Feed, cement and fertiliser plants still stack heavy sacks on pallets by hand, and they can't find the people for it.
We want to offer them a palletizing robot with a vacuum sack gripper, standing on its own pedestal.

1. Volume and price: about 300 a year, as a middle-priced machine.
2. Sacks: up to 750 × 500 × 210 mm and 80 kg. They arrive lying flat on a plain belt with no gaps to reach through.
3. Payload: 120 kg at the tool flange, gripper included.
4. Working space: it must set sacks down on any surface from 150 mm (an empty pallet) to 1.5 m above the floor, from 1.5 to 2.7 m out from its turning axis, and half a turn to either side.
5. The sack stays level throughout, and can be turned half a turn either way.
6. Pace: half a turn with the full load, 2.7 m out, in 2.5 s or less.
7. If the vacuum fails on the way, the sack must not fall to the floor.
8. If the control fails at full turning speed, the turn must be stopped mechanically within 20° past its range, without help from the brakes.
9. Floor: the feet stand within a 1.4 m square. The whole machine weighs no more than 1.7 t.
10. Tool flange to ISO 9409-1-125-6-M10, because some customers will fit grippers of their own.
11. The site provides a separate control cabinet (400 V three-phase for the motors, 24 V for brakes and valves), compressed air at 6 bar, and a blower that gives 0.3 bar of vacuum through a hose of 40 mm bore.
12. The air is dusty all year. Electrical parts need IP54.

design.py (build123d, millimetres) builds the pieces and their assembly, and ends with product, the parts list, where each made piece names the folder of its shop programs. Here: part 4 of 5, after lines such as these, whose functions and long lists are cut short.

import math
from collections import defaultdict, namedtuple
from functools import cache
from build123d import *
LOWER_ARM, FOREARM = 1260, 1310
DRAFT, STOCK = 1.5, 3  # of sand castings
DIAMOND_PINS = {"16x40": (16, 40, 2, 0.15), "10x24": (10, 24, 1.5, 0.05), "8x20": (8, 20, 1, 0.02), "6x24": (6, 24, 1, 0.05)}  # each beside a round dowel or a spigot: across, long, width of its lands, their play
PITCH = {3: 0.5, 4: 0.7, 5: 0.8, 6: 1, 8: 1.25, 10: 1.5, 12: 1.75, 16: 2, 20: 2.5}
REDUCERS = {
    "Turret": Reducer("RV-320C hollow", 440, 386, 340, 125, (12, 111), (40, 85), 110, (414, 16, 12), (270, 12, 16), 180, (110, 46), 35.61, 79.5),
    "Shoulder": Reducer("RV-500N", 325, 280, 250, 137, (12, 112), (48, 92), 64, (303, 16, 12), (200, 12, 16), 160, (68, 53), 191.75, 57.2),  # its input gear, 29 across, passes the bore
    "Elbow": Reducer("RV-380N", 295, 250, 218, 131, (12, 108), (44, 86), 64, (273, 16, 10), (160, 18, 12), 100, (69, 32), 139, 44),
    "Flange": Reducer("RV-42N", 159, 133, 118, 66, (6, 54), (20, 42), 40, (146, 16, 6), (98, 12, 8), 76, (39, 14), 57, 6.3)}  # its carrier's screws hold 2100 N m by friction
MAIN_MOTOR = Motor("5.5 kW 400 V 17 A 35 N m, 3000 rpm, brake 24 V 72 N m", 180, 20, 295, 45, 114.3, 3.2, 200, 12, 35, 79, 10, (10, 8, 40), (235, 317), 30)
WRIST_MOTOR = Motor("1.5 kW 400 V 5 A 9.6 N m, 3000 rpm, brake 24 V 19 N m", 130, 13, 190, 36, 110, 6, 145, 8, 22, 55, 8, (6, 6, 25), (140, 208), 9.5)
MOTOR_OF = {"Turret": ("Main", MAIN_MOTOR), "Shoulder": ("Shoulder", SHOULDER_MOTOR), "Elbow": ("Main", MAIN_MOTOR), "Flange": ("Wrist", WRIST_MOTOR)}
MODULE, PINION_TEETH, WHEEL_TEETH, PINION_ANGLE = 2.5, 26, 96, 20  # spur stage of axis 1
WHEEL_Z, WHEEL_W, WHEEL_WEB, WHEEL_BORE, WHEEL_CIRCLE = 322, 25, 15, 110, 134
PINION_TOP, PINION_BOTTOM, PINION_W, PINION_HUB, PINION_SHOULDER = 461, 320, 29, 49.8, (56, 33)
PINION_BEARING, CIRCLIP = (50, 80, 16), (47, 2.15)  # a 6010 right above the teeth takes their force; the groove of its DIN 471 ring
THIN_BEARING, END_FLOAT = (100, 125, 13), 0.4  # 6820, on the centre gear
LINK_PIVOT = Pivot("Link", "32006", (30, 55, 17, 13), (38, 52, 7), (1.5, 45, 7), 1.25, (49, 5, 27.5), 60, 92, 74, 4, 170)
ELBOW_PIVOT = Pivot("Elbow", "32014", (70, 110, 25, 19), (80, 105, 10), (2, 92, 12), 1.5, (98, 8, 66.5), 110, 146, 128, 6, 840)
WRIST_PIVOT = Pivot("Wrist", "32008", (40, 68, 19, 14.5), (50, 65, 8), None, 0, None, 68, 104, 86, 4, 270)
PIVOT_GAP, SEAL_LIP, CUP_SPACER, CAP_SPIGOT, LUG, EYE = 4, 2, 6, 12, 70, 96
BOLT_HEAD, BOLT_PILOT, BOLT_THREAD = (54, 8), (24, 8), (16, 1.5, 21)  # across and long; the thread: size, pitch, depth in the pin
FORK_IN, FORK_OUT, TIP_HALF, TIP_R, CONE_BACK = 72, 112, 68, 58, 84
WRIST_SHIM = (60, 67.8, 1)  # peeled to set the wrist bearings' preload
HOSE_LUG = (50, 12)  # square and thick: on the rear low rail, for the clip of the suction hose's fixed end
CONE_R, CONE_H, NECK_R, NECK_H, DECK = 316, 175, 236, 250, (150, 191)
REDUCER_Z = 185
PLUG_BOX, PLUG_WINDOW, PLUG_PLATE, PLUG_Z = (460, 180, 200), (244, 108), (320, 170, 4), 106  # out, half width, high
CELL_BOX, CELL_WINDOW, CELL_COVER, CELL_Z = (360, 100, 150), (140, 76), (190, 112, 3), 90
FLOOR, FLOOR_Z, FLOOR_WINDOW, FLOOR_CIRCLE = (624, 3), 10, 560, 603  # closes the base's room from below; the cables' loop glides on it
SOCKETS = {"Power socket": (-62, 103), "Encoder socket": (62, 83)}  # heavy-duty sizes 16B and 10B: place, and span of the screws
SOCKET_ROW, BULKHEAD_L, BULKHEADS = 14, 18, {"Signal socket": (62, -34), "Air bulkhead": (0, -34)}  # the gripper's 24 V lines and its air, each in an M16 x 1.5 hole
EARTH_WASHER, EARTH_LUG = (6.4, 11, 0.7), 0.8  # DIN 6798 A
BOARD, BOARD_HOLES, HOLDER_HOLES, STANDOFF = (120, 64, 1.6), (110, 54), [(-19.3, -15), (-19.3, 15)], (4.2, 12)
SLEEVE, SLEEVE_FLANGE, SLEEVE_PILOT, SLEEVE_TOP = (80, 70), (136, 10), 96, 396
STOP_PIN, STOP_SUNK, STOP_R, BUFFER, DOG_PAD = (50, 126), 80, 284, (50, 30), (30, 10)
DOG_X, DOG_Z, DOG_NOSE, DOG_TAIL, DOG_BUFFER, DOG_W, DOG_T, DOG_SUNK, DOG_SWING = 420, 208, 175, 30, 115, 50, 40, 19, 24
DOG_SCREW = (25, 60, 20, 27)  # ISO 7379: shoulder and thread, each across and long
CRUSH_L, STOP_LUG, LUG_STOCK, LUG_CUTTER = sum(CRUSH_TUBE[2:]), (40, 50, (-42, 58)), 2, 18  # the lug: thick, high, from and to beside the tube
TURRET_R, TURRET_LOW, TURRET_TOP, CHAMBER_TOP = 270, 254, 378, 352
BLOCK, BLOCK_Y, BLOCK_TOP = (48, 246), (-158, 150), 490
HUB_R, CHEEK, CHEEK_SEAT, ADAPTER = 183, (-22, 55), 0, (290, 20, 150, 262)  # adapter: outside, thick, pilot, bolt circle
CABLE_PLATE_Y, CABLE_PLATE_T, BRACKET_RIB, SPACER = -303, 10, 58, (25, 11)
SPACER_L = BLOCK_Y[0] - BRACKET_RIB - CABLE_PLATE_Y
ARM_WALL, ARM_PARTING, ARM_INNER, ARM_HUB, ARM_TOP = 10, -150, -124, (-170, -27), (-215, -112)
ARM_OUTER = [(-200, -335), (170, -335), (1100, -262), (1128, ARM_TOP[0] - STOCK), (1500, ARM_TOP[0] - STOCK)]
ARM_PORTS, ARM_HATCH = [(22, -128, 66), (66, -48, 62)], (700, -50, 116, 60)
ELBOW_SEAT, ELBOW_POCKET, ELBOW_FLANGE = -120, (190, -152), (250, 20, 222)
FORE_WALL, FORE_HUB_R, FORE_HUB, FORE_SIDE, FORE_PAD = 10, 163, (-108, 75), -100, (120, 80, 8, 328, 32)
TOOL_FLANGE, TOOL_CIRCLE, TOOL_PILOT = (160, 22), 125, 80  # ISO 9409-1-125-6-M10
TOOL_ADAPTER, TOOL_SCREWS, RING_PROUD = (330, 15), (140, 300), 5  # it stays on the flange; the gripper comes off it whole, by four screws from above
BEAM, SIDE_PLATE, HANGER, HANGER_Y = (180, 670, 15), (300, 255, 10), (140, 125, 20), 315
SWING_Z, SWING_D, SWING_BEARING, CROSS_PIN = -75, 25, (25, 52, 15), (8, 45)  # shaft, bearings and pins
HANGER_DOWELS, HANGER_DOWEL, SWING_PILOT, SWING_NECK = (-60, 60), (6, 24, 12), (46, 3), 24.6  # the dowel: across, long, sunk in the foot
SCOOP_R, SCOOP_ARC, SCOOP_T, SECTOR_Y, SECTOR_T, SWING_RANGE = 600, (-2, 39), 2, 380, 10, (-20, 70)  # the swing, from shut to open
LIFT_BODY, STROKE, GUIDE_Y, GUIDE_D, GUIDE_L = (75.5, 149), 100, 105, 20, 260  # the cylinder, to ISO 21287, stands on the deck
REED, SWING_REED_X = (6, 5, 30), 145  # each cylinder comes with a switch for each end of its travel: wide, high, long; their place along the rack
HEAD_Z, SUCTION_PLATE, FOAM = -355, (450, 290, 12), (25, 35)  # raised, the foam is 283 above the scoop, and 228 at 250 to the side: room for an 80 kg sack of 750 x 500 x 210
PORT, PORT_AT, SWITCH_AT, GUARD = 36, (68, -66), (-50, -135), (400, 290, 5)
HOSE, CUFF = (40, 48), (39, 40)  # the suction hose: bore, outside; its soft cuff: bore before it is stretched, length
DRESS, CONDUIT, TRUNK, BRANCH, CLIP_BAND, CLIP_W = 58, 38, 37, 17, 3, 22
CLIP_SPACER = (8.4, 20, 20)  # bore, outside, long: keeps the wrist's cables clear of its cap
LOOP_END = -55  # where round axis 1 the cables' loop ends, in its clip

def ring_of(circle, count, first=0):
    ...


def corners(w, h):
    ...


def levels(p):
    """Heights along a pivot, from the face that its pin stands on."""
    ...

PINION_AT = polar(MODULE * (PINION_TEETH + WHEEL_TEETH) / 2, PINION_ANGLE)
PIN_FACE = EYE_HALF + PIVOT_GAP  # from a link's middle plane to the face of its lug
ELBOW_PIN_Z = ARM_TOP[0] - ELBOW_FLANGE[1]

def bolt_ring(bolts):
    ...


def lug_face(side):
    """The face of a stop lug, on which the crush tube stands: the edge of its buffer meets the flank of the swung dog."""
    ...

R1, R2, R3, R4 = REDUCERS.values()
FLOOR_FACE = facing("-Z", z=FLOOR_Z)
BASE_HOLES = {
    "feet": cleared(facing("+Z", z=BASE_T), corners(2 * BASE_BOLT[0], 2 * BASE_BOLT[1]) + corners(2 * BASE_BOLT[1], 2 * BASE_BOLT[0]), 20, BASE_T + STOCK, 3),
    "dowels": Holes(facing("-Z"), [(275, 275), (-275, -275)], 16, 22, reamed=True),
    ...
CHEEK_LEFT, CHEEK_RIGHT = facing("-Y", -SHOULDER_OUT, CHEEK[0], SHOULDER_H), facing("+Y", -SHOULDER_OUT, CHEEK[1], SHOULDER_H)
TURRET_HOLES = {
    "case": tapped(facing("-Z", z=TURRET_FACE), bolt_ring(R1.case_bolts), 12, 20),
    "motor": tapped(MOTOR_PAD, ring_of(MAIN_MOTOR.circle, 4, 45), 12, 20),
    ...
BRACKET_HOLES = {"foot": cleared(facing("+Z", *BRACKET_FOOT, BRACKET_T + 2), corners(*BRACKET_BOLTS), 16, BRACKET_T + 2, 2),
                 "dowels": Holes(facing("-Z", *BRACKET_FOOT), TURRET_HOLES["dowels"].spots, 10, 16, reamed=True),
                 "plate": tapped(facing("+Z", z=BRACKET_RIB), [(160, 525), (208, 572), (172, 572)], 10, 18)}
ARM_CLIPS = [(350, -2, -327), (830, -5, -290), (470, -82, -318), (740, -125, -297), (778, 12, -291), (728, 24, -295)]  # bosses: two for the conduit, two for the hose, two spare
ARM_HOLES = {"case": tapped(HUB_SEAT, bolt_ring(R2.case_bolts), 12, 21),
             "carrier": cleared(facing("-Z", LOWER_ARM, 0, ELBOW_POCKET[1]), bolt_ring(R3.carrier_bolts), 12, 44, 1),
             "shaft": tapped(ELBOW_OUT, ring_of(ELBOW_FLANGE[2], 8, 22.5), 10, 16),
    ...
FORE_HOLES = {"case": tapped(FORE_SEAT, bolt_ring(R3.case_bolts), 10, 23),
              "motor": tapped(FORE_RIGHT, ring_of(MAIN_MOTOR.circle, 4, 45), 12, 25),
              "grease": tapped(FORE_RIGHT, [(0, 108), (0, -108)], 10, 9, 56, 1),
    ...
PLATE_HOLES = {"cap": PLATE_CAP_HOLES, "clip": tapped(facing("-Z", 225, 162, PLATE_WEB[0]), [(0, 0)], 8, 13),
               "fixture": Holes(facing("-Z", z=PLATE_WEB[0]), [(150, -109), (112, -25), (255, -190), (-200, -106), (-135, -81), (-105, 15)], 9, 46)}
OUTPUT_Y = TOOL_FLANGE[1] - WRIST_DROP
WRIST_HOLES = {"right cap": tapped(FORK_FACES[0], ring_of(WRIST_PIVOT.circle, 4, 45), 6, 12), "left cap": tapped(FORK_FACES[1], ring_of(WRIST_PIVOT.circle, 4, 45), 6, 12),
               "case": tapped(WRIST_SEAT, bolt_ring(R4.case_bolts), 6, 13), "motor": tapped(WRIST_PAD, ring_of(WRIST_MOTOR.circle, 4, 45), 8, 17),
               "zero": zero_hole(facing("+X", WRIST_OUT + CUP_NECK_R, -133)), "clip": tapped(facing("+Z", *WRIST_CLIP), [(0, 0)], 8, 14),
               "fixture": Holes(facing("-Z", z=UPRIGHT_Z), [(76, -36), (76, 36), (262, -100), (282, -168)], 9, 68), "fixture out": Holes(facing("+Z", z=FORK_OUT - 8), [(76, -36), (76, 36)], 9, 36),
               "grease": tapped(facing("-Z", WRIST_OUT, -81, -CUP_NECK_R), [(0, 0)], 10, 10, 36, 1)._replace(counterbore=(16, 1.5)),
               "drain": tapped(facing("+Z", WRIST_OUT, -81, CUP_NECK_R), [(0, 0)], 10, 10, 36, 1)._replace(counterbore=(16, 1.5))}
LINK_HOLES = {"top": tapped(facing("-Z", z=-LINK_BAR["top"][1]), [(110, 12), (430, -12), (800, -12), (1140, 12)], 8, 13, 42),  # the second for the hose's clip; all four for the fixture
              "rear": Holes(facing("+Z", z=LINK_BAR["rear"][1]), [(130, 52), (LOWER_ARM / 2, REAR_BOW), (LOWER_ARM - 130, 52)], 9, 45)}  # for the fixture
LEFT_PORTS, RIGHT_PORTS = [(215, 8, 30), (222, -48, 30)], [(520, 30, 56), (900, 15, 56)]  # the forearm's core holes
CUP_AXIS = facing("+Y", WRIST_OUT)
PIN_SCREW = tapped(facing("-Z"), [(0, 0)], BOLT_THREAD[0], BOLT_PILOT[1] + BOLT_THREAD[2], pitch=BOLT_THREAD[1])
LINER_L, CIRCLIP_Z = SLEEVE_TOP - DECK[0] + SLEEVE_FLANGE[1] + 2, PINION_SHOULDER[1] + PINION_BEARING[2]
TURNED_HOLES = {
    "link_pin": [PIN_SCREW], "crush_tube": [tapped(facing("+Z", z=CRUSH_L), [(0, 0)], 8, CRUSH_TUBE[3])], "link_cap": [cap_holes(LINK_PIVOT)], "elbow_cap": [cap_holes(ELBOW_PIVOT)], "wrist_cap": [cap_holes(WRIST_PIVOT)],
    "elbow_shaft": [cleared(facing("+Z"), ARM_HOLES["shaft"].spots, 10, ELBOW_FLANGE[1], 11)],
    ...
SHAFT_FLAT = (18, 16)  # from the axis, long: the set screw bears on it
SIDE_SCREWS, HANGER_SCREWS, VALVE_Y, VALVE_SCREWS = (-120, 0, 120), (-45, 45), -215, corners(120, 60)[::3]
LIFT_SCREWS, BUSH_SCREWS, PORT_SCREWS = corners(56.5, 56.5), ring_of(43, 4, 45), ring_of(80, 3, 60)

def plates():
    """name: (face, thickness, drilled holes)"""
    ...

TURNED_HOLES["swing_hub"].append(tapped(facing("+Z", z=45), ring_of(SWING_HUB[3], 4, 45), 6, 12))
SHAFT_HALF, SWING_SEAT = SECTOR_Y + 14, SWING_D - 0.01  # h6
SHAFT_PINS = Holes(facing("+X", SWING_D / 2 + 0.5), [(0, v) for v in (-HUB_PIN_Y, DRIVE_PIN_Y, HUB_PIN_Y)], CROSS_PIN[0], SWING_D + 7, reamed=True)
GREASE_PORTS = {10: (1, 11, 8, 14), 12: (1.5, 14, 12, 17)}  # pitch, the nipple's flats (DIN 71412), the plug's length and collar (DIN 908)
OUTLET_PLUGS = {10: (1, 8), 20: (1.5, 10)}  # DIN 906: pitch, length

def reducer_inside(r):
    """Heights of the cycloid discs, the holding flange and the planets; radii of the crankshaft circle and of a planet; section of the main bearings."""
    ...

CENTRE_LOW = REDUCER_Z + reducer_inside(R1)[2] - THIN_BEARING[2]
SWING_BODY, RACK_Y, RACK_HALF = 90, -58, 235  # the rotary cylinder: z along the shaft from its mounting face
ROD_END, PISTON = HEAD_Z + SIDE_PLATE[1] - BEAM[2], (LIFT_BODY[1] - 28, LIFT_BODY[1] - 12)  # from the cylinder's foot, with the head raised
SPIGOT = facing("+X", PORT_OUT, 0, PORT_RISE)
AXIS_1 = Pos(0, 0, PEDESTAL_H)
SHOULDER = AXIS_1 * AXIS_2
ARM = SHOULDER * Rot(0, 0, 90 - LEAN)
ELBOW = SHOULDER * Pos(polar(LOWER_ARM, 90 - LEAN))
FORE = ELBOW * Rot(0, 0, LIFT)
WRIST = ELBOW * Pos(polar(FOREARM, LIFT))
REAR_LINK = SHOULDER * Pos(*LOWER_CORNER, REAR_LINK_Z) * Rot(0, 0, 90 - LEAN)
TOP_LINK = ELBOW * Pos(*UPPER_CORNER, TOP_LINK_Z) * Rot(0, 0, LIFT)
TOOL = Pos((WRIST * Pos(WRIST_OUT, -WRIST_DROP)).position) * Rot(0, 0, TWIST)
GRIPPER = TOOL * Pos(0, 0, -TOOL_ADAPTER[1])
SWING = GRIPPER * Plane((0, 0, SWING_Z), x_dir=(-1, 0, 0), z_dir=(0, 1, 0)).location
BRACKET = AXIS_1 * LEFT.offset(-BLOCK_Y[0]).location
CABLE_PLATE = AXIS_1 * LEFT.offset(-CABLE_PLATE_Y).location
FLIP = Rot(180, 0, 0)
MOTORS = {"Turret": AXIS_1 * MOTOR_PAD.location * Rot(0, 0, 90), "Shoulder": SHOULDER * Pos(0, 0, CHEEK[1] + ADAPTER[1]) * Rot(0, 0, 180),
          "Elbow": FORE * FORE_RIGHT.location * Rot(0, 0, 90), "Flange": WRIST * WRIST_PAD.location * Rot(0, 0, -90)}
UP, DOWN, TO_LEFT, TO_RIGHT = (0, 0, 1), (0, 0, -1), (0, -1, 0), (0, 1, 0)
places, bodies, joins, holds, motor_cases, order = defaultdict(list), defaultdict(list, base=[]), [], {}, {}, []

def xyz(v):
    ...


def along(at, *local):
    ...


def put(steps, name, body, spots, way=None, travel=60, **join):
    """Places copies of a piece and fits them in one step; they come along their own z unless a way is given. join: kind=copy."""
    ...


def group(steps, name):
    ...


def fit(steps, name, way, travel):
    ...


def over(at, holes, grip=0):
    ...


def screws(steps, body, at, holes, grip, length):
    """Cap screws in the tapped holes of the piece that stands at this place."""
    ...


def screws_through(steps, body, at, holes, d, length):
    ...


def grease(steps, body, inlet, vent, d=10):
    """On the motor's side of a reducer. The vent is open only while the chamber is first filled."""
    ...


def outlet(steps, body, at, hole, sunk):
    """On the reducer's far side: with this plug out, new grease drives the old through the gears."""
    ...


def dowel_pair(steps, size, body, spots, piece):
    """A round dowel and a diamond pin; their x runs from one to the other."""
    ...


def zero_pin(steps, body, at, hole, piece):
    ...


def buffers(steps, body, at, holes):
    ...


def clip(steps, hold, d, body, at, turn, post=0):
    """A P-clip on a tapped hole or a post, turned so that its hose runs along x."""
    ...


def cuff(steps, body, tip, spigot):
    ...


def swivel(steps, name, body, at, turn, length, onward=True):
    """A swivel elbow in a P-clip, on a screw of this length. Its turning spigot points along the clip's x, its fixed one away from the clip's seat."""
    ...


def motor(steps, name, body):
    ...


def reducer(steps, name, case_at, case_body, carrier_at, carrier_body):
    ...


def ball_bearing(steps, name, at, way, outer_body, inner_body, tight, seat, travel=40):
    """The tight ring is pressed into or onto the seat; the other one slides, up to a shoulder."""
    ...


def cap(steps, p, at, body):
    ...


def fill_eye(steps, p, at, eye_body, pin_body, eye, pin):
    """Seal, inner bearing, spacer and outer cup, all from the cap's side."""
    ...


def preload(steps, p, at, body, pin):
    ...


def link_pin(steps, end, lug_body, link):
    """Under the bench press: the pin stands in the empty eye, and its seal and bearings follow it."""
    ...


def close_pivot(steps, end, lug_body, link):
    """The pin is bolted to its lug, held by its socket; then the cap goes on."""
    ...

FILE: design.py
# The pinion's teeth fall into the wheel's gaps.
PINION_TURN = PINION_ANGLE * (1 + WHEEL_TEETH / PINION_TEETH) + 90 - 180 / PINION_TEETH


def lay_axis_1():
    unit, at = group(order, "axis 1"), AXIS_1 * Pos(0, 0, REDUCER_Z)
    turret = put(unit, "Turret", "turret", AXIS_1)
    put(unit, "Pinion quill", "turret", AXIS_1 * Pos(*PINION_AT), travel=145, press=turret)
    put(unit, "Sleeve seal", "turret", AXIS_1 * Pos(0, 0, CHAMBER_TOP + THIN_BEARING[2] + 12) * FLIP, travel=140, press=turret)
    gear = group(unit, "centre gear")
    put(gear, "Centre gear", "centre gear", AXIS_1)
    put(gear, "Spur wheel", "centre gear", AXIS_1 * Pos(0, 0, WHEEL_Z))
    screws_through(gear, "centre gear", AXIS_1 * Pos(0, 0, WHEEL_Z), TURNED_HOLES["spur_wheel"][0], 8, 25)
    for z, way, body in ((CHAMBER_TOP, UP, "turret"), (CENTRE_LOW, DOWN, "base")):
        ball_bearing(gear, "Centre bearing", AXIS_1 * Pos(0, 0, z), way, body, "centre gear", "inner", "Centre gear-1")
    fit(unit, "centre gear", DOWN, 130)
    drive = group(unit, "turret reducer")
    reducer(drive, "Turret", at, "turret", at, "base")
    fit(unit, "turret reducer", DOWN, 130)
    screws(unit, "turret", AXIS_1, TURRET_HOLES["case"], R1.flange[1] - R1.flange[0], 65)
    put(unit, "Stop pin", "turret", AXIS_1 * Pos(-STOP_R, 0, TURRET_LOW + STOP_SUNK) * FLIP, travel=70, press=turret)
    put(unit, "Base", "base", AXIS_1, DOWN, 90)
    screws_through(unit, "base", AXIS_1, BASE_HOLES["carrier"], 16, 60)
    tube = group(unit, "cable sleeve")
    put(tube, "Cable sleeve", "base", AXIS_1 * Pos(0, 0, DECK[0]))
    put(tube, "Sleeve liner", "base", AXIS_1 * Pos(0, 0, SLEEVE_TOP), travel=LINER_L + 5, press="Cable sleeve-1")
    put(tube, "Sleeve O-ring", "base", AXIS_1 * Pos(0, 0, DECK[0] + 12), travel=250)
    fit(unit, "cable sleeve", DOWN, 400)
    screws(unit, "base", AXIS_1, BASE_HOLES["sleeve"], SLEEVE_FLANGE[1], 20)
    put(unit, "Cable boot", "base", AXIS_1 * Pos(0, 0, SLEEVE_TOP), travel=30, snap="Sleeve liner-1")
    put(unit, "Serrated lock washer", "base", over(AXIS_1, BASE_HOLES["earth"]), travel=10)
    put(unit, "Earth screw", "base", over(AXIS_1, BASE_HOLES["earth"], EARTH_WASHER[2] + EARTH_LUG), travel=16)
    clip(unit, "base", TRUNK, "base", over(AXIS_1, BASE_HOLES["post"], -STOCK)[0], -90 - LOOP_END, SPACER_L)
    clip(unit, "turret", TRUNK, "turret", over(AXIS_1, TURRET_HOLES["post"])[0], -90, SPACER_L)
    outlet(unit, "base", AXIS_1, BASE_HOLES["outlet"], 12)
    zero_pin(unit, "base", AXIS_1, BASE_HOLES["zero"], "Base-1")
    for name in ("zero", "shoulder zero"):
        zero_pin(unit, "turret", AXIS_1, TURRET_HOLES[name], turret)
    fit(order, "axis 1", UP, 100)
    screws_through(order, "base", AXIS_1, BASE_HOLES["feet"], 20, 55)
    dog = AXIS_1 * BASE_HOLES["dog"].plane.location
    for k, side in enumerate((1, -1)):
        tube, at = group(order, f"crush tube {k + 1}"), AXIS_1 * lug_face(side).location
        put(tube, "Crush tube", "base", at)
        put(tube, "Dog buffer", "base", at * Pos(0, 0, CRUSH_L), travel=10)
        fit(order, f"crush tube {k + 1}", UP, 60)
        screws_through(order, "base", AXIS_1, BASE_HOLES[f"lug {k}"], 8, 100)
    buffers(order, "turret", AXIS_1, TURRET_HOLES)
    put(order, "Stop dog", "stop dog", dog, travel=10)
    put(order, "Shoulder screw", "base", dog * Pos(0, 0, -DOG_SUNK), travel=70)
    drive, pinion = group(order, "turret motor"), MOTORS["Turret"] * Rot(0, 0, PINION_TURN) * Pos(0, 0, PINION_BOTTOM - BLOCK_TOP)
    motor(drive, "Turret", "turret")
    gear = group(drive, "pinion")
    put(gear, "Pinion", "turret rotor", pinion)
    ball_bearing(gear, "Pinion bearing", pinion * Pos(0, 0, PINION_SHOULDER[1]), UP, "turret", "turret rotor", "inner", "Pinion-1", 115)
    put(gear, "Circlip", "turret rotor", pinion * Pos(0, 0, CIRCLIP_Z), travel=100, snap="Pinion-1")
    fit(drive, "pinion", DOWN, 60)
    put(drive, "Screw M10x70", "turret rotor", pinion * Pos(0, 0, 41) * FLIP, travel=120)
    fit(order, "turret motor", UP, 190)
    screws(order, "turret", AXIS_1, TURRET_HOLES["motor"], MAIN_MOTOR.flange, 40)
    grease(order, "turret", *over(AXIS_1, TURRET_HOLES["grease"], -TURRET_HOLES["grease"].counterbore[1]))


def lay_axis_2():
    unit = group(order, "lower arm")
    arm = put(unit, "Lower arm", "lower arm", ARM)
    reducer(group(unit, "shoulder reducer"), "Shoulder", ARM * Pos(0, 0, CHEEK_SEAT) * FLIP, "lower arm", SHOULDER * Pos(0, 0, CHEEK_SEAT) * FLIP, "turret")
    fit(unit, "shoulder reducer", TO_RIGHT, 130)
    screws(unit, "lower arm", ARM, ARM_HOLES["case"], R2.flange[1] - R2.flange[0], 65)
    put(unit, "Hatch plug", "lower arm", ARM * Pos(*ARM_HATCH[:2], ARM_INNER), travel=20, press=arm)
    put(unit, "Core plug 66", "lower arm", ARM * Pos(*ARM_PORTS[0][:2], ARM_OUTER[0][1]) * FLIP, travel=20, press=arm)
    outlet(unit, "lower arm", ARM, ARM_HOLES["outlet"], 1.5)
    outlet(unit, "lower arm", ARM, ARM_HOLES["elbow outlet"], 2)
    for name in ("zero", "elbow zero"):
        zero_pin(unit, "lower arm", ARM, ARM_HOLES[name], arm)
    buffers(unit, "lower arm", ARM, ARM_HOLES)
    fit(order, "lower arm", TO_LEFT, 200)
    screws_through(order, "turret", AXIS_1, TURRET_HOLES["carrier"], 16, 60)
    plate, at = group(order, "motor adapter"), AXIS_1 * CHEEK_RIGHT.location
    put(plate, "Motor adapter", "turret", at)
    put(plate, "Adapter O-ring", "turret", at * Pos(0, 0, -5), TO_LEFT, 15)
    fit(order, "motor adapter", TO_RIGHT, 30)
    screws_through(order, "turret", at, TURNED_HOLES["motor_adapter"][0], 10, 30)
    grease(order, "turret", over(AXIS_1, TURRET_HOLES["inlet"]), over(at, TURNED_HOLES["motor_adapter"][2]), 12)
    motor(group(order, "shoulder motor"), "Shoulder", "turret")
    fit(order, "shoulder motor", TO_RIGHT, 230)
    screws(order, "turret", at, TURNED_HOLES["motor_adapter"][1], MAIN_MOTOR.flange, 35)

def lay_axis_3():
    unit = group(order, "forearm")
    arm = put(unit, "Forearm", "forearm", FORE)
    reducer(group(unit, "elbow reducer"), "Elbow", FORE * Pos(0, 0, ELBOW_SEAT), "forearm", ARM * Pos(LOWER_ARM, 0, ELBOW_SEAT), "lower arm")
    fit(unit, "elbow reducer", TO_LEFT, 140)
    screws(unit, "forearm", FORE, FORE_HOLES["case"], R3.flange[1] - R3.flange[0], 65)
    put(unit, "Core plug 56", "forearm", [FORE * Pos(x, y, 72 - (x - 150) / 125) * Rot(0, math.degrees(1 / 125), 0) for x, y, _ in RIGHT_PORTS], TO_RIGHT, 20, press=arm)
    put(unit, "Core plug 30", "forearm", [FORE * Pos(x, y, FORE_SIDE) * FLIP for x, y, _ in LEFT_PORTS], travel=20, press=arm)
    zero_pin(unit, "forearm", FORE, FORE_HOLES["zero"], arm)
    grease(unit, "forearm", *over(FORE, FORE_HOLES["grease"]))
    fit(order, "forearm", TO_RIGHT, 40)
    screws_through(order, "lower arm", ARM, ARM_HOLES["carrier"], 12, 55)
    motor(group(order, "elbow motor"), "Elbow", "forearm")
    fit(order, "elbow motor", TO_RIGHT, 120)
    screws(order, "forearm", FORE, FORE_HOLES["motor"], MAIN_MOTOR.flange, 40)
    at = ARM * Pos(LOWER_ARM, 0, ELBOW_PIN_Z) * FLIP
    put(order, "Elbow shaft", "lower arm", at, travel=20)
    screws_through(order, "lower arm", at, TURNED_HOLES["elbow_shaft"][0], 10, 25)


def lay_wrist():
    unit, p = group(order, "wrist"), WRIST_PIVOT
    housing = put(unit, "Wrist housing", "wrist", WRIST)
    reducer(group(unit, "flange reducer"), "Flange", WRIST * CUP_AXIS.offset(OUTPUT_Y).location, "wrist", TOOL * Pos(0, 0, TOOL_FLANGE[1]), "gripper")
    fit(unit, "flange reducer", DOWN, 80)
    screws(unit, "wrist", WRIST, WRIST_HOLES["case"], R4.flange[1] - R4.flange[0], 35)
    bench, (_, tool_dowel, carrier_screws, carrier_dowel, port, zero) = group(unit, "tool flange"), TURNED_HOLES["tool_flange"]
    flange = put(bench, "Tool flange", "gripper", TOOL)
    put(bench, "Diamond pin 8x20", "gripper", over(TOOL, carrier_dowel, -10), travel=20, press=flange)
    put(bench, "Dowel 10x40", "gripper", over(TOOL, tool_dowel, -12), travel=20, press=flange)
    outlet(bench, "gripper", TOOL, port, 1)
    zero_pin(bench, "gripper", TOOL, zero, flange)
    fit(unit, "tool flange", DOWN, 20)
    screws_through(unit, "gripper", TOOL, carrier_screws, 8, 25)
    zero_pin(unit, "wrist", WRIST, WRIST_HOLES["zero"], housing)
    motor(group(unit, "flange motor"), "Flange", "wrist")
    fit(unit, "flange motor", UP, 330)
    screws(unit, "wrist", WRIST, WRIST_HOLES["motor"], WRIST_MOTOR.flange, 30)
    grease(unit, "wrist", *over(WRIST, WRIST_HOLES["grease"], -1.5), *over(WRIST, WRIST_HOLES["drain"], -1.5))
    sides = [WRIST, WRIST * FLIP]
    for side in sides:
        put(unit, "Wrist seal", "wrist", side * Pos(0, 0, FORK_IN + SEAL_LIP), press=housing)
    fit(order, "wrist", along(FORE, 1, 0, 0), 130)
    shaft = put(order, "Wrist shaft", "forearm", FORE * Pos(FOREARM, 0), travel=230)
    put(order, "Set screw M10x30", "forearm", over(FORE, FORE_HOLES["lock"], SHAFT_FLAT[0] + 30 - TIP_R), travel=45)
    for side in sides:
        put(order, "Seal sleeve", "forearm", side * Pos(0, 0, TIP_HALF))
        for ring, body, seat in (("cone", "forearm", shaft), ("cup", "wrist", housing)):
            put(order, f"Wrist bearing {ring}", body, side * Pos(0, 0, CONE_BACK + p.bearing[2]) * FLIP, along(side), 90, press=seat)
        put(order, "Wrist shim", "wrist", side * Pos(0, 0, CONE_BACK + p.bearing[2]), travel=15)
        cap(order, p, side * Pos(0, 0, FORK_OUT), "wrist")


def lay_links():
    at_wrist, at_bracket = (TOP_LINK * Pos(FOREARM, 0, PIN_FACE) * FLIP, "wrist", "Top link"), (REAR_LINK * Pos(0, 0, -PIN_FACE), "turret", "Rear link")
    at_plate = [(TOP_LINK * Pos(0, 0, -PIN_FACE), "elbow plate", "Top link"), (REAR_LINK * Pos(LOWER_ARM, 0, -PIN_FACE), "elbow plate", "Rear link")]
    dowel_pair(order, "10x24", "turret", over(AXIS_1, TURRET_HOLES["dowels"], -12), "Turret-1")
    unit = group(order, "rear link")
    put(unit, "Rear link", "rear link", REAR_LINK)
    for end in (at_bracket, at_plate[1]):
        link_pin(unit, *end)
    put(unit, "Link bracket", "turret", BRACKET, travel=80)
    close_pivot(unit, *at_bracket)
    fit(order, "rear link", TO_LEFT, 300)
    screws_through(order, "turret", BRACKET, BRACKET_HOLES["foot"], 16, 60)
    # The elbow plate goes over its shaft alone, and its inner cone centres it before the seal meets its track. The top link, both eyes filled, then slides onto its lugs and is bolted.
    unit, at = group(order, "elbow plate"), ELBOW * Pos(0, 0, ELBOW_PIN_Z) * FLIP
    plate = put(unit, "Elbow plate", "elbow plate", ELBOW)
    fill_eye(unit, ELBOW_PIVOT, at, "elbow plate", "lower arm", plate, "Elbow shaft-1")
    fit(order, "elbow plate", TO_LEFT, 110)
    preload(order, ELBOW_PIVOT, places["Elbow shaft"][0], "lower arm", "Elbow shaft-1")
    cap(order, ELBOW_PIVOT, at * Pos(0, 0, levels(ELBOW_PIVOT).face), "elbow plate")
    unit = group(order, "top link")
    put(unit, "Top link", "top link", TOP_LINK)
    for end in (at_wrist, at_plate[0]):
        link_pin(unit, *end)
    fit(order, "top link", UP, 120)
    for end in (*at_plate[::-1], at_wrist):
        close_pivot(order, *end)
    put(order, "Plate spacer", "turret", over(BRACKET, BRACKET_HOLES["plate"]), travel=10)
    unit, on_plate = group(order, "cable plate"), over(CABLE_PLATE, plates()["cable_plate"][2][0], -CABLE_PLATE_T)
    put(unit, "Cable plate", "turret", CABLE_PLATE)
    clip(unit, "plate", CONDUIT, "turret", on_plate[2] * FLIP, 90)  # both are closed round the conduit before the plate goes on
    clip(unit, "shoulder", CONDUIT, "turret", on_plate[0] * FLIP, -25)
    fit(order, "cable plate", TO_LEFT, 60)
    screws(order, "turret", BRACKET, BRACKET_HOLES["plate"], SPACER_L + CABLE_PLATE_T, 110)


def lay_gripper():
    unit = group(order, "tool adapter")
    put(unit, "Tool adapter", "gripper", GRIPPER)
    put(unit, "Centring ring", "gripper", TOOL, travel=25, press="Tool adapter-1")
    fit(order, "tool adapter", DOWN, 35)
    screws(order, "gripper", TOOL, TURNED_HOLES["tool_flange"][0], TOOL_ADAPTER[1], 25)

    unit, holes = group(order, "gripper"), {name: plate[2] for name, plate in plates().items()}
    beam = GRIPPER * Pos(0, 0, -BEAM[2])
    put(unit, "Gripper beam", "gripper", beam)
    put(unit, "Valve block", "gripper", beam * Pos(0, VALVE_Y), DOWN, 10)
    screws(unit, "gripper", beam, holes["gripper_beam"][3], 14, 25)
    hangers = [side * Pos(0, 0, HANGER_Y) for side in (SWING, SWING * Rot(0, 180, 0))]
    for k, at in enumerate(hangers):
        bench = group(unit, f"hanger {k + 1}")
        hanger = put(bench, "Bearing hanger", "gripper", at)
        ball_bearing(bench, "Swing bearing", at * Pos(0, 0, HANGER[2] - SWING_BEARING[2]), None, "gripper", "scoop", "outer", hanger)
        dowel_pair(bench, "6x24", "gripper", over(at, holes["bearing_hanger"][3], -HANGER_DOWEL[2]), hanger)
        fit(unit, f"hanger {k + 1}", DOWN, 20)
        screws(unit, "gripper", at, holes["bearing_hanger"][0], BEAM[2], 30)
    put(unit, "Swing cylinder", "gripper", hangers[0], along(hangers[0], *DOWN), 20)
    put(unit, "Swing cylinder cap", "gripper", [hangers[0] * Pos(0, RACK_Y, -SWING_BODY / 2) * Rot(0, turn, 0) * Pos(0, 0, RACK_HALF - 36) for turn in (90, -90)], travel=0)
    put(unit, "Swing cylinder switch", "gripper", [hangers[0] * Plane((side * SWING_REED_X, RACK_Y, -SWING_BODY / 2 - 32), (0, side, 0), (-side, 0, 0)).location for side in (1, -1)], travel=0)
    put(unit, "Swing cylinder pinion", "scoop", hangers[0], travel=0)
    shaft = put(unit, "Swing shaft", "scoop", SWING, travel=2 * SHAFT_HALF)
    screws_through(unit, "gripper", hangers[0], holes["bearing_hanger"][1], 8, 35)
    for at in hangers:
        put(unit, "Swing hub", "scoop", at * Pos(0, 0, HANGER[2]), travel=70)
    put(unit, "Cross pin", "scoop", [SWING * Pos(-CROSS_PIN[1] / 2, 0, z) * Rot(0, 90, 0) for _, z in SHAFT_PINS.spots], press=shaft)

    lift, deck, head = group(unit, "suction lift"), GRIPPER * Pos(0, 0, -SIDE_PLATE[1]), GRIPPER * Pos(0, 0, HEAD_Z)
    put(lift, "Gripper deck", "gripper", deck)
    put(lift, "Lift cylinder", "gripper", deck * Pos(0, 0, BEAM[2]), travel=130)
    put(lift, "Lift piston", "suction head", places["Lift cylinder"][0], travel=0)
    put(lift, "Lift cylinder switch", "gripper", [places["Lift cylinder"][0] * Rot(0, 0, turn) * Pos(0, LIFT_BODY[0] / 2, sum(PISTON) / 2 - drop) for turn, drop in ((90, 0), (-90, STROKE))], travel=0)
    screws_through(lift, "gripper", deck, holes["gripper_deck"][0], 8, 30)
    put(lift, "Guide bush", "gripper", [deck * Pos(0, y) for y in (-GUIDE_Y, GUIDE_Y)], DOWN, 80)
    screws(lift, "gripper", deck, holes["gripper_deck"][1], 8, 20)
    put(lift, "Guard", "gripper", deck * Pos(0, 0, -GUARD[2]), DOWN, 10)
    screws(lift, "gripper", deck, holes["gripper_deck"][2], GUARD[2], 16)
    pad, under = group(lift, "suction head"), head * Pos(0, 0, -SUCTION_PLATE[2])
    plate = put(pad, "Suction plate", "suction head", under)
    put(pad, "Hose elbow", "suction head", head * Pos(*PORT_AT), travel=10)
    screws(pad, "suction head", under, holes["suction_plate"][1], 6, 16)
    cuff(pad, "suction head", head * Pos(*PORT_AT) * SPIGOT.location, "Hose elbow-1")
    put(pad, "Vacuum switch", "suction head", head * Pos(*SWITCH_AT), travel=15)
    put(pad, "Guide rod", "suction head", [head * Pos(0, y) for y in (-GUIDE_Y, GUIDE_Y)], travel=10)
    put(pad, "Screw M10x30", "suction head", [under * Pos(0, y) * FLIP for y in (-GUIDE_Y, GUIDE_Y)])
    put(pad, "Foam skirt", "suction head", under * Pos(0, 0, -FOAM[0]), DOWN, 10, glue=plate)
    fit(lift, "suction head", DOWN, 170)
    put(lift, "Screw M10x25", "suction head", under * FLIP)
    for way, side, k in (("+X", 1, 0), ("-X", -1, 1)):
        put(lift, "Side plate", "gripper", GRIPPER * Plane((side * BEAM[0] / 2, 0, 0), (0, side, 0), (side, 0, 0)).location, travel=10)
        screws(lift, "gripper", deck, holes["gripper_deck"][3 + k], SIDE_PLATE[2], 25)
    fit(unit, "suction lift", DOWN, 120)
    for k in (4, 5):
        screws(unit, "gripper", beam, holes["gripper_beam"][k], SIDE_PLATE[2], 25)

    sectors = [SWING * Pos(0, 0, z) for z in (SECTOR_Y, -SECTOR_Y - SECTOR_T)]
    for at, hanger in zip(sectors, hangers):
        put(unit, "Sector plate", "scoop", at, along(hanger), 25)
        screws(unit, "scoop", hanger * Pos(0, 0, HANGER[2]), TURNED_HOLES["swing_hub"][1], SECTOR_T, 20)
    put(unit, "Scoop", "scoop", SWING, DOWN, 20)
    for rim in holes["sector_plate"][1:]:
        put(unit, "Button screw M5x12", "scoop", [over(at, rim, SCOOP_T)[0] for at in sectors], travel=16)
    fit(order, "gripper", DOWN, 30)
    screws(order, "gripper", beam, holes["gripper_beam"][0], TOOL_ADAPTER[1], 30)


PLUGS = AXIS_1 * BASE_HOLES["plate"].plane.location


def lid(name, gasket, at):
    """A lid of the base's room, with its self-adhesive gasket."""
    unit = group(order, name.lower())
    plate = put(unit, name, "base", at)
    put(unit, gasket, "base", at * FLIP, travel=10, glue=plate)
    return unit


def lay_covers():
    unit = lid("Connector plate", "Connector gasket", PLUGS)
    for name, spot in BULKHEADS.items():
        put(unit, name, "base", PLUGS * Pos(*spot, PLUG_PLATE[2]), travel=25)
    for name, (y, _) in SOCKETS.items():
        put(unit, name, "base", PLUGS * Pos(y, SOCKET_ROW, PLUG_PLATE[2]), travel=20)
    screws(unit, "base", PLUGS, plates()["connector_plate"][2][0], 4, 8)
    fit(order, "connector plate", along(PLUGS), 30)
    screws(order, "base", AXIS_1, BASE_HOLES["plate"], PLUG_PLATE[2], 12)
    at = AXIS_1 * BASE_HOLES["cover"].plane.location
    unit = lid("Battery cover", "Battery gasket", at)
    posts, high = plates()["battery_cover"][2][0], STANDOFF[1] - CELL_COVER[2]
    put(unit, "Standoff", "base", over(at, posts, -CELL_COVER[2]), along(at), 15, press="Battery cover-1")
    put(unit, "Battery board", "base", at * FLIP * Pos(0, 0, high), travel=10)
    put(unit, "Screw M3x6", "base", over(at, posts, high + BOARD[2]), travel=10)
    fit(order, "battery cover", along(at), 45)
    screws(order, "base", AXIS_1, BASE_HOLES["cover"], CELL_COVER[2], 12)
    lid("Base floor", "Floor gasket", AXIS_1 * FLOOR_FACE.location)
    fit(order, "base floor", DOWN, 200)
    screws(order, "base", AXIS_1, BASE_HOLES["floor"], FLOOR[1], 12)


def lay_clips():
    on_plate = over(CABLE_PLATE, plates()["cable_plate"][2][0])
    on_arm = [over(ARM, ARM_HOLES[f"clip {k}"])[0] for k in range(len(ARM_CLIPS))]
    put(order, "Screw M8x12", "lower arm", on_arm[4:], travel=16)
    clip(order, "arm low", CONDUIT, "lower arm", on_arm[0], 0)
    clip(order, "arm high", CONDUIT, "lower arm", on_arm[1], 0)
    clip(order, "elbow", CONDUIT, "elbow plate", over(ELBOW, PLATE_HOLES["clip"])[0], 135)
    for k, turn in enumerate((155, 190, 180)):
        clip(order, f"forearm {k + 1}", CONDUIT, "forearm", over(FORE, FORE_HOLES[f"clip {k}"])[0], turn)
    clip(order, "wrist", BRANCH, "wrist", over(WRIST, WRIST_HOLES["clip"])[0], 30, CLIP_SPACER[2])
    clip(order, "hose turret", DRESS, "turret", on_plate[1], 122)
    clip(order, "hose arm low", DRESS, "lower arm", on_arm[2], 0)
    clip(order, "hose arm high", DRESS, "lower arm", on_arm[3], 168)
    clip(order, "hose link", DRESS, "top link", over(TOP_LINK, LINK_HOLES["top"])[1], 192)  # far enough back for the hose to dip under the forearm in an easy bend
    post = over(places["Bearing hanger"][1], plates()["bearing_hanger"][2][2])[0]
    put(order, "Plate spacer", "gripper", post, travel=10)
    swivel(order, "gripper swivel", "gripper", post * Pos(0, 0, SPACER_L), 150, 100)
    swivel(order, "pedestal swivel", "base", places["Hose lug"][0] * Pos(0, 0, HOSE_LUG[1]), 30, 12, onward=False)


def thread(d, z0, z1, male=False, pitch=0, at=(0, 0)):
    return {"male": male, "d": d, "pitch": pitch or PITCH[d], "from": [*xyz(at), z0], "to": [*xyz(at), z1]}


ORANGE, GREY = "#ec8a14 paint", "#56646e paint"


def list_pieces():
    pieces = {}

    def made(names, material, finish):
        for name in names.split(", "):
            pieces[name] = {"folder": name.lower().replace(" ", "_"), "material": material, "finish": finish}

    def bought(name, what, finish=None, material=None, grams=None, **more):
        pieces[name] = {k: v for k, v in {"bought": what, "finish": finish, "material": material, "grams": grams and round(grams, 1), **more}.items() if v}

    made("Pedestal plate, Pedestal leg, Pedestal rail, Foot plate, Gusset, Hose lug", "mild steel S235", GREY)
    made("Base, Turret, Link bracket, Lower arm", "ductile iron", ORANGE)
    made("Forearm, Wrist housing, Elbow plate, Rear link, Top link", "aluminium A356", ORANGE)  # heat treated to T6 by the foundry, before machining
    made("Connector plate, Battery cover, Base floor, Cable plate, Plate spacer", "mild steel S235", ORANGE)
    made("Link cap, Elbow cap, Wrist cap, Motor adapter, Stop dog", "steel C45", ORANGE)
    made("Link pin, Wrist shaft, Seal sleeve", "alloy steel 42CrMo4", "ground steel")
    made("Elbow shaft, Stop pin, Link bolt", "alloy steel 42CrMo4", ORANGE)
    made("Crush tube", "structural steel S355", ORANGE)
    made("Cable boot", "rubber NBR", "black rubber")
    made("Link spacer, Elbow spacer, Cable sleeve, Tool flange, Pinion quill, Centring ring", "steel C45", "blackened steel")
    made("Sleeve liner", "acetal (POM)", "black plastic")
    made("Pinion, Spur wheel", "case-hardening steel 16MnCr5", "ground steel")
    made("Tool adapter, Gripper beam, Gripper deck, Side plate, Bearing hanger, Sector plate, Suction plate", "aluminium 6061-T6", "aluminium")
    made("Guard", "aluminium 5052-H32", "aluminium")
    made("Scoop, Swing hub, Swing shaft", "stainless steel 304", "stainless steel")
    made("Guide rod", "hardened shaft steel", "ground steel")
    made("Foam skirt, Floor gasket, Connector gasket, Battery gasket", "foam", "black foam")  # closed-cell EPDM
    made("Battery board", "FR4", "green")
    for name, p in (("Link pin", LINK_PIVOT), ("Elbow shaft", ELBOW_PIVOT)):
        pieces[name]["threads"] = [thread(p.bearing[0], levels(p).end, levels(p).top + 2, True, p.nut[0])]
    pieces["Link pin"]["threads"].append(thread(BOLT_THREAD[0], BOLT_PILOT[1], PIN_SCREW.thread_depth, pitch=BOLT_THREAD[1]))
    pieces["Link bolt"]["threads"] = [thread(BOLT_THREAD[0], BOLT_PILOT[1] + 3, BOLT_PILOT[1] + BOLT_THREAD[2], True, BOLT_THREAD[1])]

    for size, m in dict(MOTOR_OF.values()).items():
        what = f"AC servo motor, frame {m.frame}, {m.rating}, 17-bit multiturn encoder, oil seal"
        for part, share, finish, material in (("case", 0.2, "black paint", "aluminium"), ("stator", 0.4, "copper", "electrical steel"), ("rotor", 0.25, "ground steel", "steel"),
                                              ("brake", 0.12, "zinc steel", "steel"), ("bearing", 0.01, "ground steel", "steel"), ("encoder", 0.01, "green plastic", "PBT")):
            bought(f"{size} motor {part}", what, finish, material, 1000 * m.kg * share, threads=part == "rotor" and [thread(m.tap, -m.shaft_l, 24 - m.shaft_l)])
    for name, r in REDUCERS.items():
        what = f"cycloidal reducer, frame {r.size}, {r.ratio}:1, with output seal"
        for part, share in (("reducer case", 0.35), ("reducer carrier", 0.4), ("cycloid set", 0.17), ("main bearing", 0.025)):
            bought(f"{name} {part}", what, "ground steel" if part[0] in "cm" else "blackened steel", "hardened steel", 1000 * r.kg * share,
                   threads=part == "reducer carrier" and [thread(r.carrier_bolts[2], 0, reducer_inside(r)[0] - 4, at=spot) for spot in bolt_ring(r.carrier_bolts)])
        bought("Centre gear" if r is R1 else f"{name} input gear", what, "ground steel", "hardened steel",
               threads=r is R1 and [thread(8, WHEEL_Z, WHEEL_Z - 12, at=spot) for spot in ring_of(WHEEL_CIRCLE, 6)])
    for p in (LINK_PIVOT, ELBOW_PIVOT, WRIST_PIVOT):
        for ring, share in (("cup", 0.35), ("cone", 0.65)):
            bought(f"{p.name} bearing {ring}", "taper roller bearing {}, {} x {} x {}".format(p.number, *p.bearing), "ground steel", "bearing steel 100Cr6", p.grams * share)
        bought(f"{p.name} seal", "rotary shaft seal {} x {} x {}, type A, nbr".format(*p.seal), "black rubber", "rubber", p.seal[1] / 2)
        if p.nut:
            bought(f"{p.name} slotted nut", f"slotted lock nut KM{p.bearing[0] // 5}", "steel", "steel", p.grams * 0.28, threads=[thread(p.bearing[0], 0, p.nut[2], pitch=p.nut[0])])
            bought(f"{p.name} tab washer", f"tab washer MB{p.bearing[0] // 5}", "steel", "steel", p.grams * 0.04)
    for ring in ("outer", "inner"):
        bought(f"Centre bearing {ring} ring", "thin-section ball bearing 6820, {} x {} x {}".format(*THIN_BEARING), "ground steel", "bearing steel 100Cr6", 155)
        bought(f"Swing bearing {ring} ring", "BEARING 6205")
        bought(f"Pinion bearing {ring} ring", "sealed ball bearing 6010-2RZ, {} x {} x {}".format(*PINION_BEARING), "ground steel", "bearing steel 100Cr6", 260 * (0.7 if ring == "outer" else 0.3))
    for name, size in O_RINGS.items():
        bought(name, "ORING {}x{}".format(*size))
    for name in places:  # class 12.9, set with threadlocker; grease fittings and screws into the suction plate with thread sealant; neither is drawn
        if name.startswith("Screw M"):
            bought(name, "ISO4762 " + name.split()[1], "blackened steel")
    for name, what in (("Earth screw", "ISO4762 M6x12"), ("Dowel 6x24", "ISO2338 6x24"), ("Button screw M5x12", "ISO7380 M5x12"), ("Set screw M10x30", "ISO4026 M10x30"), ("Dowel 16x40", "ISO2338 16x40"),
                       ("Dowel 10x24", "ISO2338 10x24"), ("Dowel 10x40", "ISO2338 10x40"), ("Cross pin", "ISO2338 8x45")):
        bought(name, what)
    for size, (d, _, _, play) in DIAMOND_PINS.items():
        bought(f"Diamond pin {size}", f"diamond dowel pin {size}, hardened and ground, shank p6, {d - play:g} over the lands", "ground steel", "hardened steel")
    bought("Painted screw M6x16", "ISO4762 M6x16", ORANGE)
    bought("Zero pin", "ISO2338 8x20", "blackened steel")
    bought("Circlip", "circlip DIN 471 50 x 2", "blackened steel", "spring steel", 10, flexible=True)
    bought("Serrated lock washer", "serrated lock washer DIN 6798 A 6.4", "zinc steel", "steel", 0.3)
    bought("Wrist shim", "laminated shim ring {} x {} x {}, leaves of 0.05".format(*WRIST_SHIM), "stainless steel", "stainless steel", 6)
    bought("Sleeve seal", "rotary shaft seal 80 x 100 x 10, type A, nbr", "black rubber", "rubber", 60)
    bought("Shoulder screw", "shoulder screw ISO 7379 {} x {}, M{}".format(*DOG_SCREW), "blackened steel", "steel", 410, threads=[thread(DOG_SCREW[2], 0, -DOG_SCREW[3], True)])
    bought("Buffer", "polyurethane stop buffer {} x {}, M12 stud".format(*BUFFER), "#d8641a rubber", "TPU", 110, threads=[thread(12, 0, -12, True)])
    bought("Dog buffer", "polyurethane stop buffer {} x {}, M8 stud".format(*DOG_PAD), "#d8641a rubber", "TPU", 20, threads=[thread(8, 0, -6, True)])
    for d, (pitch, length) in OUTLET_PLUGS.items():
        bought(f"Outlet plug M{d}", f"taper screw plug DIN906 M{d}x{pitch}", "zinc steel", "steel", d * d * length / 200, threads=[thread(d, 0, -length, True, pitch)])
    for d, (pitch, _, length, _) in GREASE_PORTS.items():
        bought(f"Grease nipple M{d}", f"grease nipple M{d}x{pitch}, DIN 71412 A", "blackened steel", "steel", d * d / 16, threads=[thread(d, 0, -5.5, True, pitch)])
        bought(f"Screw plug M{d}", f"screw plug DIN908 M{d}x{pitch}", "blackened steel", "steel", d * length / 11, threads=[thread(d, 0, -length, True, pitch)])
    bought("Hatch plug", "ribbed oval blanking plug 116 x 60", "black rubber", "rubber", 35)
    bought("Core plug 66", "ribbed blanking plug 66", "black rubber", "rubber", 20)
    bought("Core plug 30", "ribbed blanking plug 30", "black rubber", "rubber", 7)
    bought("Core plug 56", "ribbed blanking plug 56", "#ec8a14 rubber", "rubber", 16)
    bought("Standoff", f"STANDOFF M3x{STANDOFF[1]}")
    bought("Power socket", "heavy-duty bulkhead socket, size 16B, four motor modules 40 A 690 V, screen clamps, IP65", "grey paint", "aluminium", 290)
    bought("Encoder socket", "heavy-duty bulkhead socket, size 10B, signal insert 10 A, screen clamps, IP65", "grey paint", "aluminium", 220)
    bought("Signal socket", "M12 panel feed-through, 12 pins, 1.5 A, M16x1.5, IP67", "nickel", "brass", 35, threads=[thread(16, 0, -8, True, 1.5)])
    bought("Air bulkhead", "push-in bulkhead union for 8 mm tube, M16x1.5", "nickel", "brass", 35, threads=[thread(16, 0, -8, True, 1.5)])
    bought("Hose clip", f"P-clip {DRESS} mm, rubber-lined steel, M8", "zinc steel", "steel", 60)
    bought("Conduit clip", f"P-clip {CONDUIT} mm, rubber-lined steel, M8", "black rubber", "steel", 40)
    bought("Trunk clip", f"P-clip {TRUNK} mm, rubber-lined steel, M8", "black rubber", "steel", 38)
    bought("Cable clip", f"P-clip {BRANCH} mm, rubber-lined steel, M8", "black rubber", "steel", 30)
    bought("Clip spacer", "spacer sleeve {} x {} x {}".format(*CLIP_SPACER), "zinc steel", "steel", 40)
    rotary = "rack-and-pinion rotary air cylinder, bore 63, 90 degrees, hollow shaft 25, centring spigot 46, 60 N m, two reed switches 24 V"
    lifter = "compact air cylinder 63 x 100, air cushions 4.8 J, extended rod, inside thread M10, two reed switches 24 V"
    bought("Swing cylinder", rotary, "aluminium", "aluminium", 3600, threads=[thread(8, 0, -18, at=spot) for spot in corners(76, 56)])
    bought("Swing cylinder cap", rotary, "black paint", "aluminium", 350)
    bought("Swing cylinder pinion", rotary, "steel", "steel", 900)
    bought("Swing cylinder switch", rotary, "black plastic", "PBT", 2)
    bought("Lift cylinder switch", lifter, "black plastic", "PBT", 2)
    bought("Lift cylinder", lifter, "aluminium", "aluminium", 1300, threads=[thread(8, 0, 20, at=spot) for spot in LIFT_SCREWS])
    bought("Lift piston", lifter, "chrome", "steel", 520, threads=[thread(10, ROD_END, ROD_END + 16)])
    bought("Guide bush", "flanged self-lubricating plain guide bush 20 x 32 x 80, LMF20L pattern", "bronze", "bronze", 420)
    bought("Hose elbow", f"flanged hose elbow with beaded spigot {HOSE[0]}", "aluminium", "aluminium", 210)
    for part, grams in (("body", 250), ("spigot", 80)):
        bought(f"Hose swivel {part}", f"ball-bearing swivel elbow for suction hose, beaded spigots {HOSE[0]}", "aluminium", "aluminium", grams)
    bought("Hose cuff", f"soft end cuff of the suction hose, bore {HOSE[0]}", "#e6dfcc rubber", "rubber", 40)
    bought("Hose clamp", "worm-drive hose clip DIN 3017, 40 to 60 x 12", "stainless steel", "stainless steel", 30)
    bought("Valve block", "manifold with two 5/2 double solenoid valves, exhaust throttles and five M8 inputs, 24 V 2 W", "#26406e plastic", "aluminium", 700)
    bought("Vacuum switch", "vacuum switch 24 V, M10x1", "#b8404e plastic", "PBT", 150, threads=[thread(10, 0, -8, True, 1)])
    return pieces


O_RINGS = {"Sleeve O-ring": (91, 3), "Adapter O-ring": (145, 3), **{f"{name} case O-ring": (r.spigot - 5, 3) for name, r in REDUCERS.items()},
           **{f"{name} face O-ring": (r.ring, 3) for name, r in REDUCERS.items()}, "Main motor O-ring": (114, 1.5), "Wrist motor O-ring": (WRIST_MOTOR.spigot, 1.5),
           **{f"{p.name} cap O-ring": (p.mouth - 2.5, 1.5) for p in (LINK_PIVOT, ELBOW_PIVOT, WRIST_PIVOT)}}

PLUG_EXITS = {"Turret": (-1, 0, 0), "Shoulder": (0, -0.7, 0.7), "Elbow": along(FORE, 1, 0, 0), "Flange": (0.6, 0, -0.8)}  # angled plugs
SERVO_CABLES = {"Turret": (4, 13, "M23 8", 17), "Shoulder": (6, 15, "M40 8", 26), "Elbow": (4, 13, "M23 8", 17), "Flange": (1.5, 10.5, "M23 8", 5)}  # mm2, across, plug, rated amps
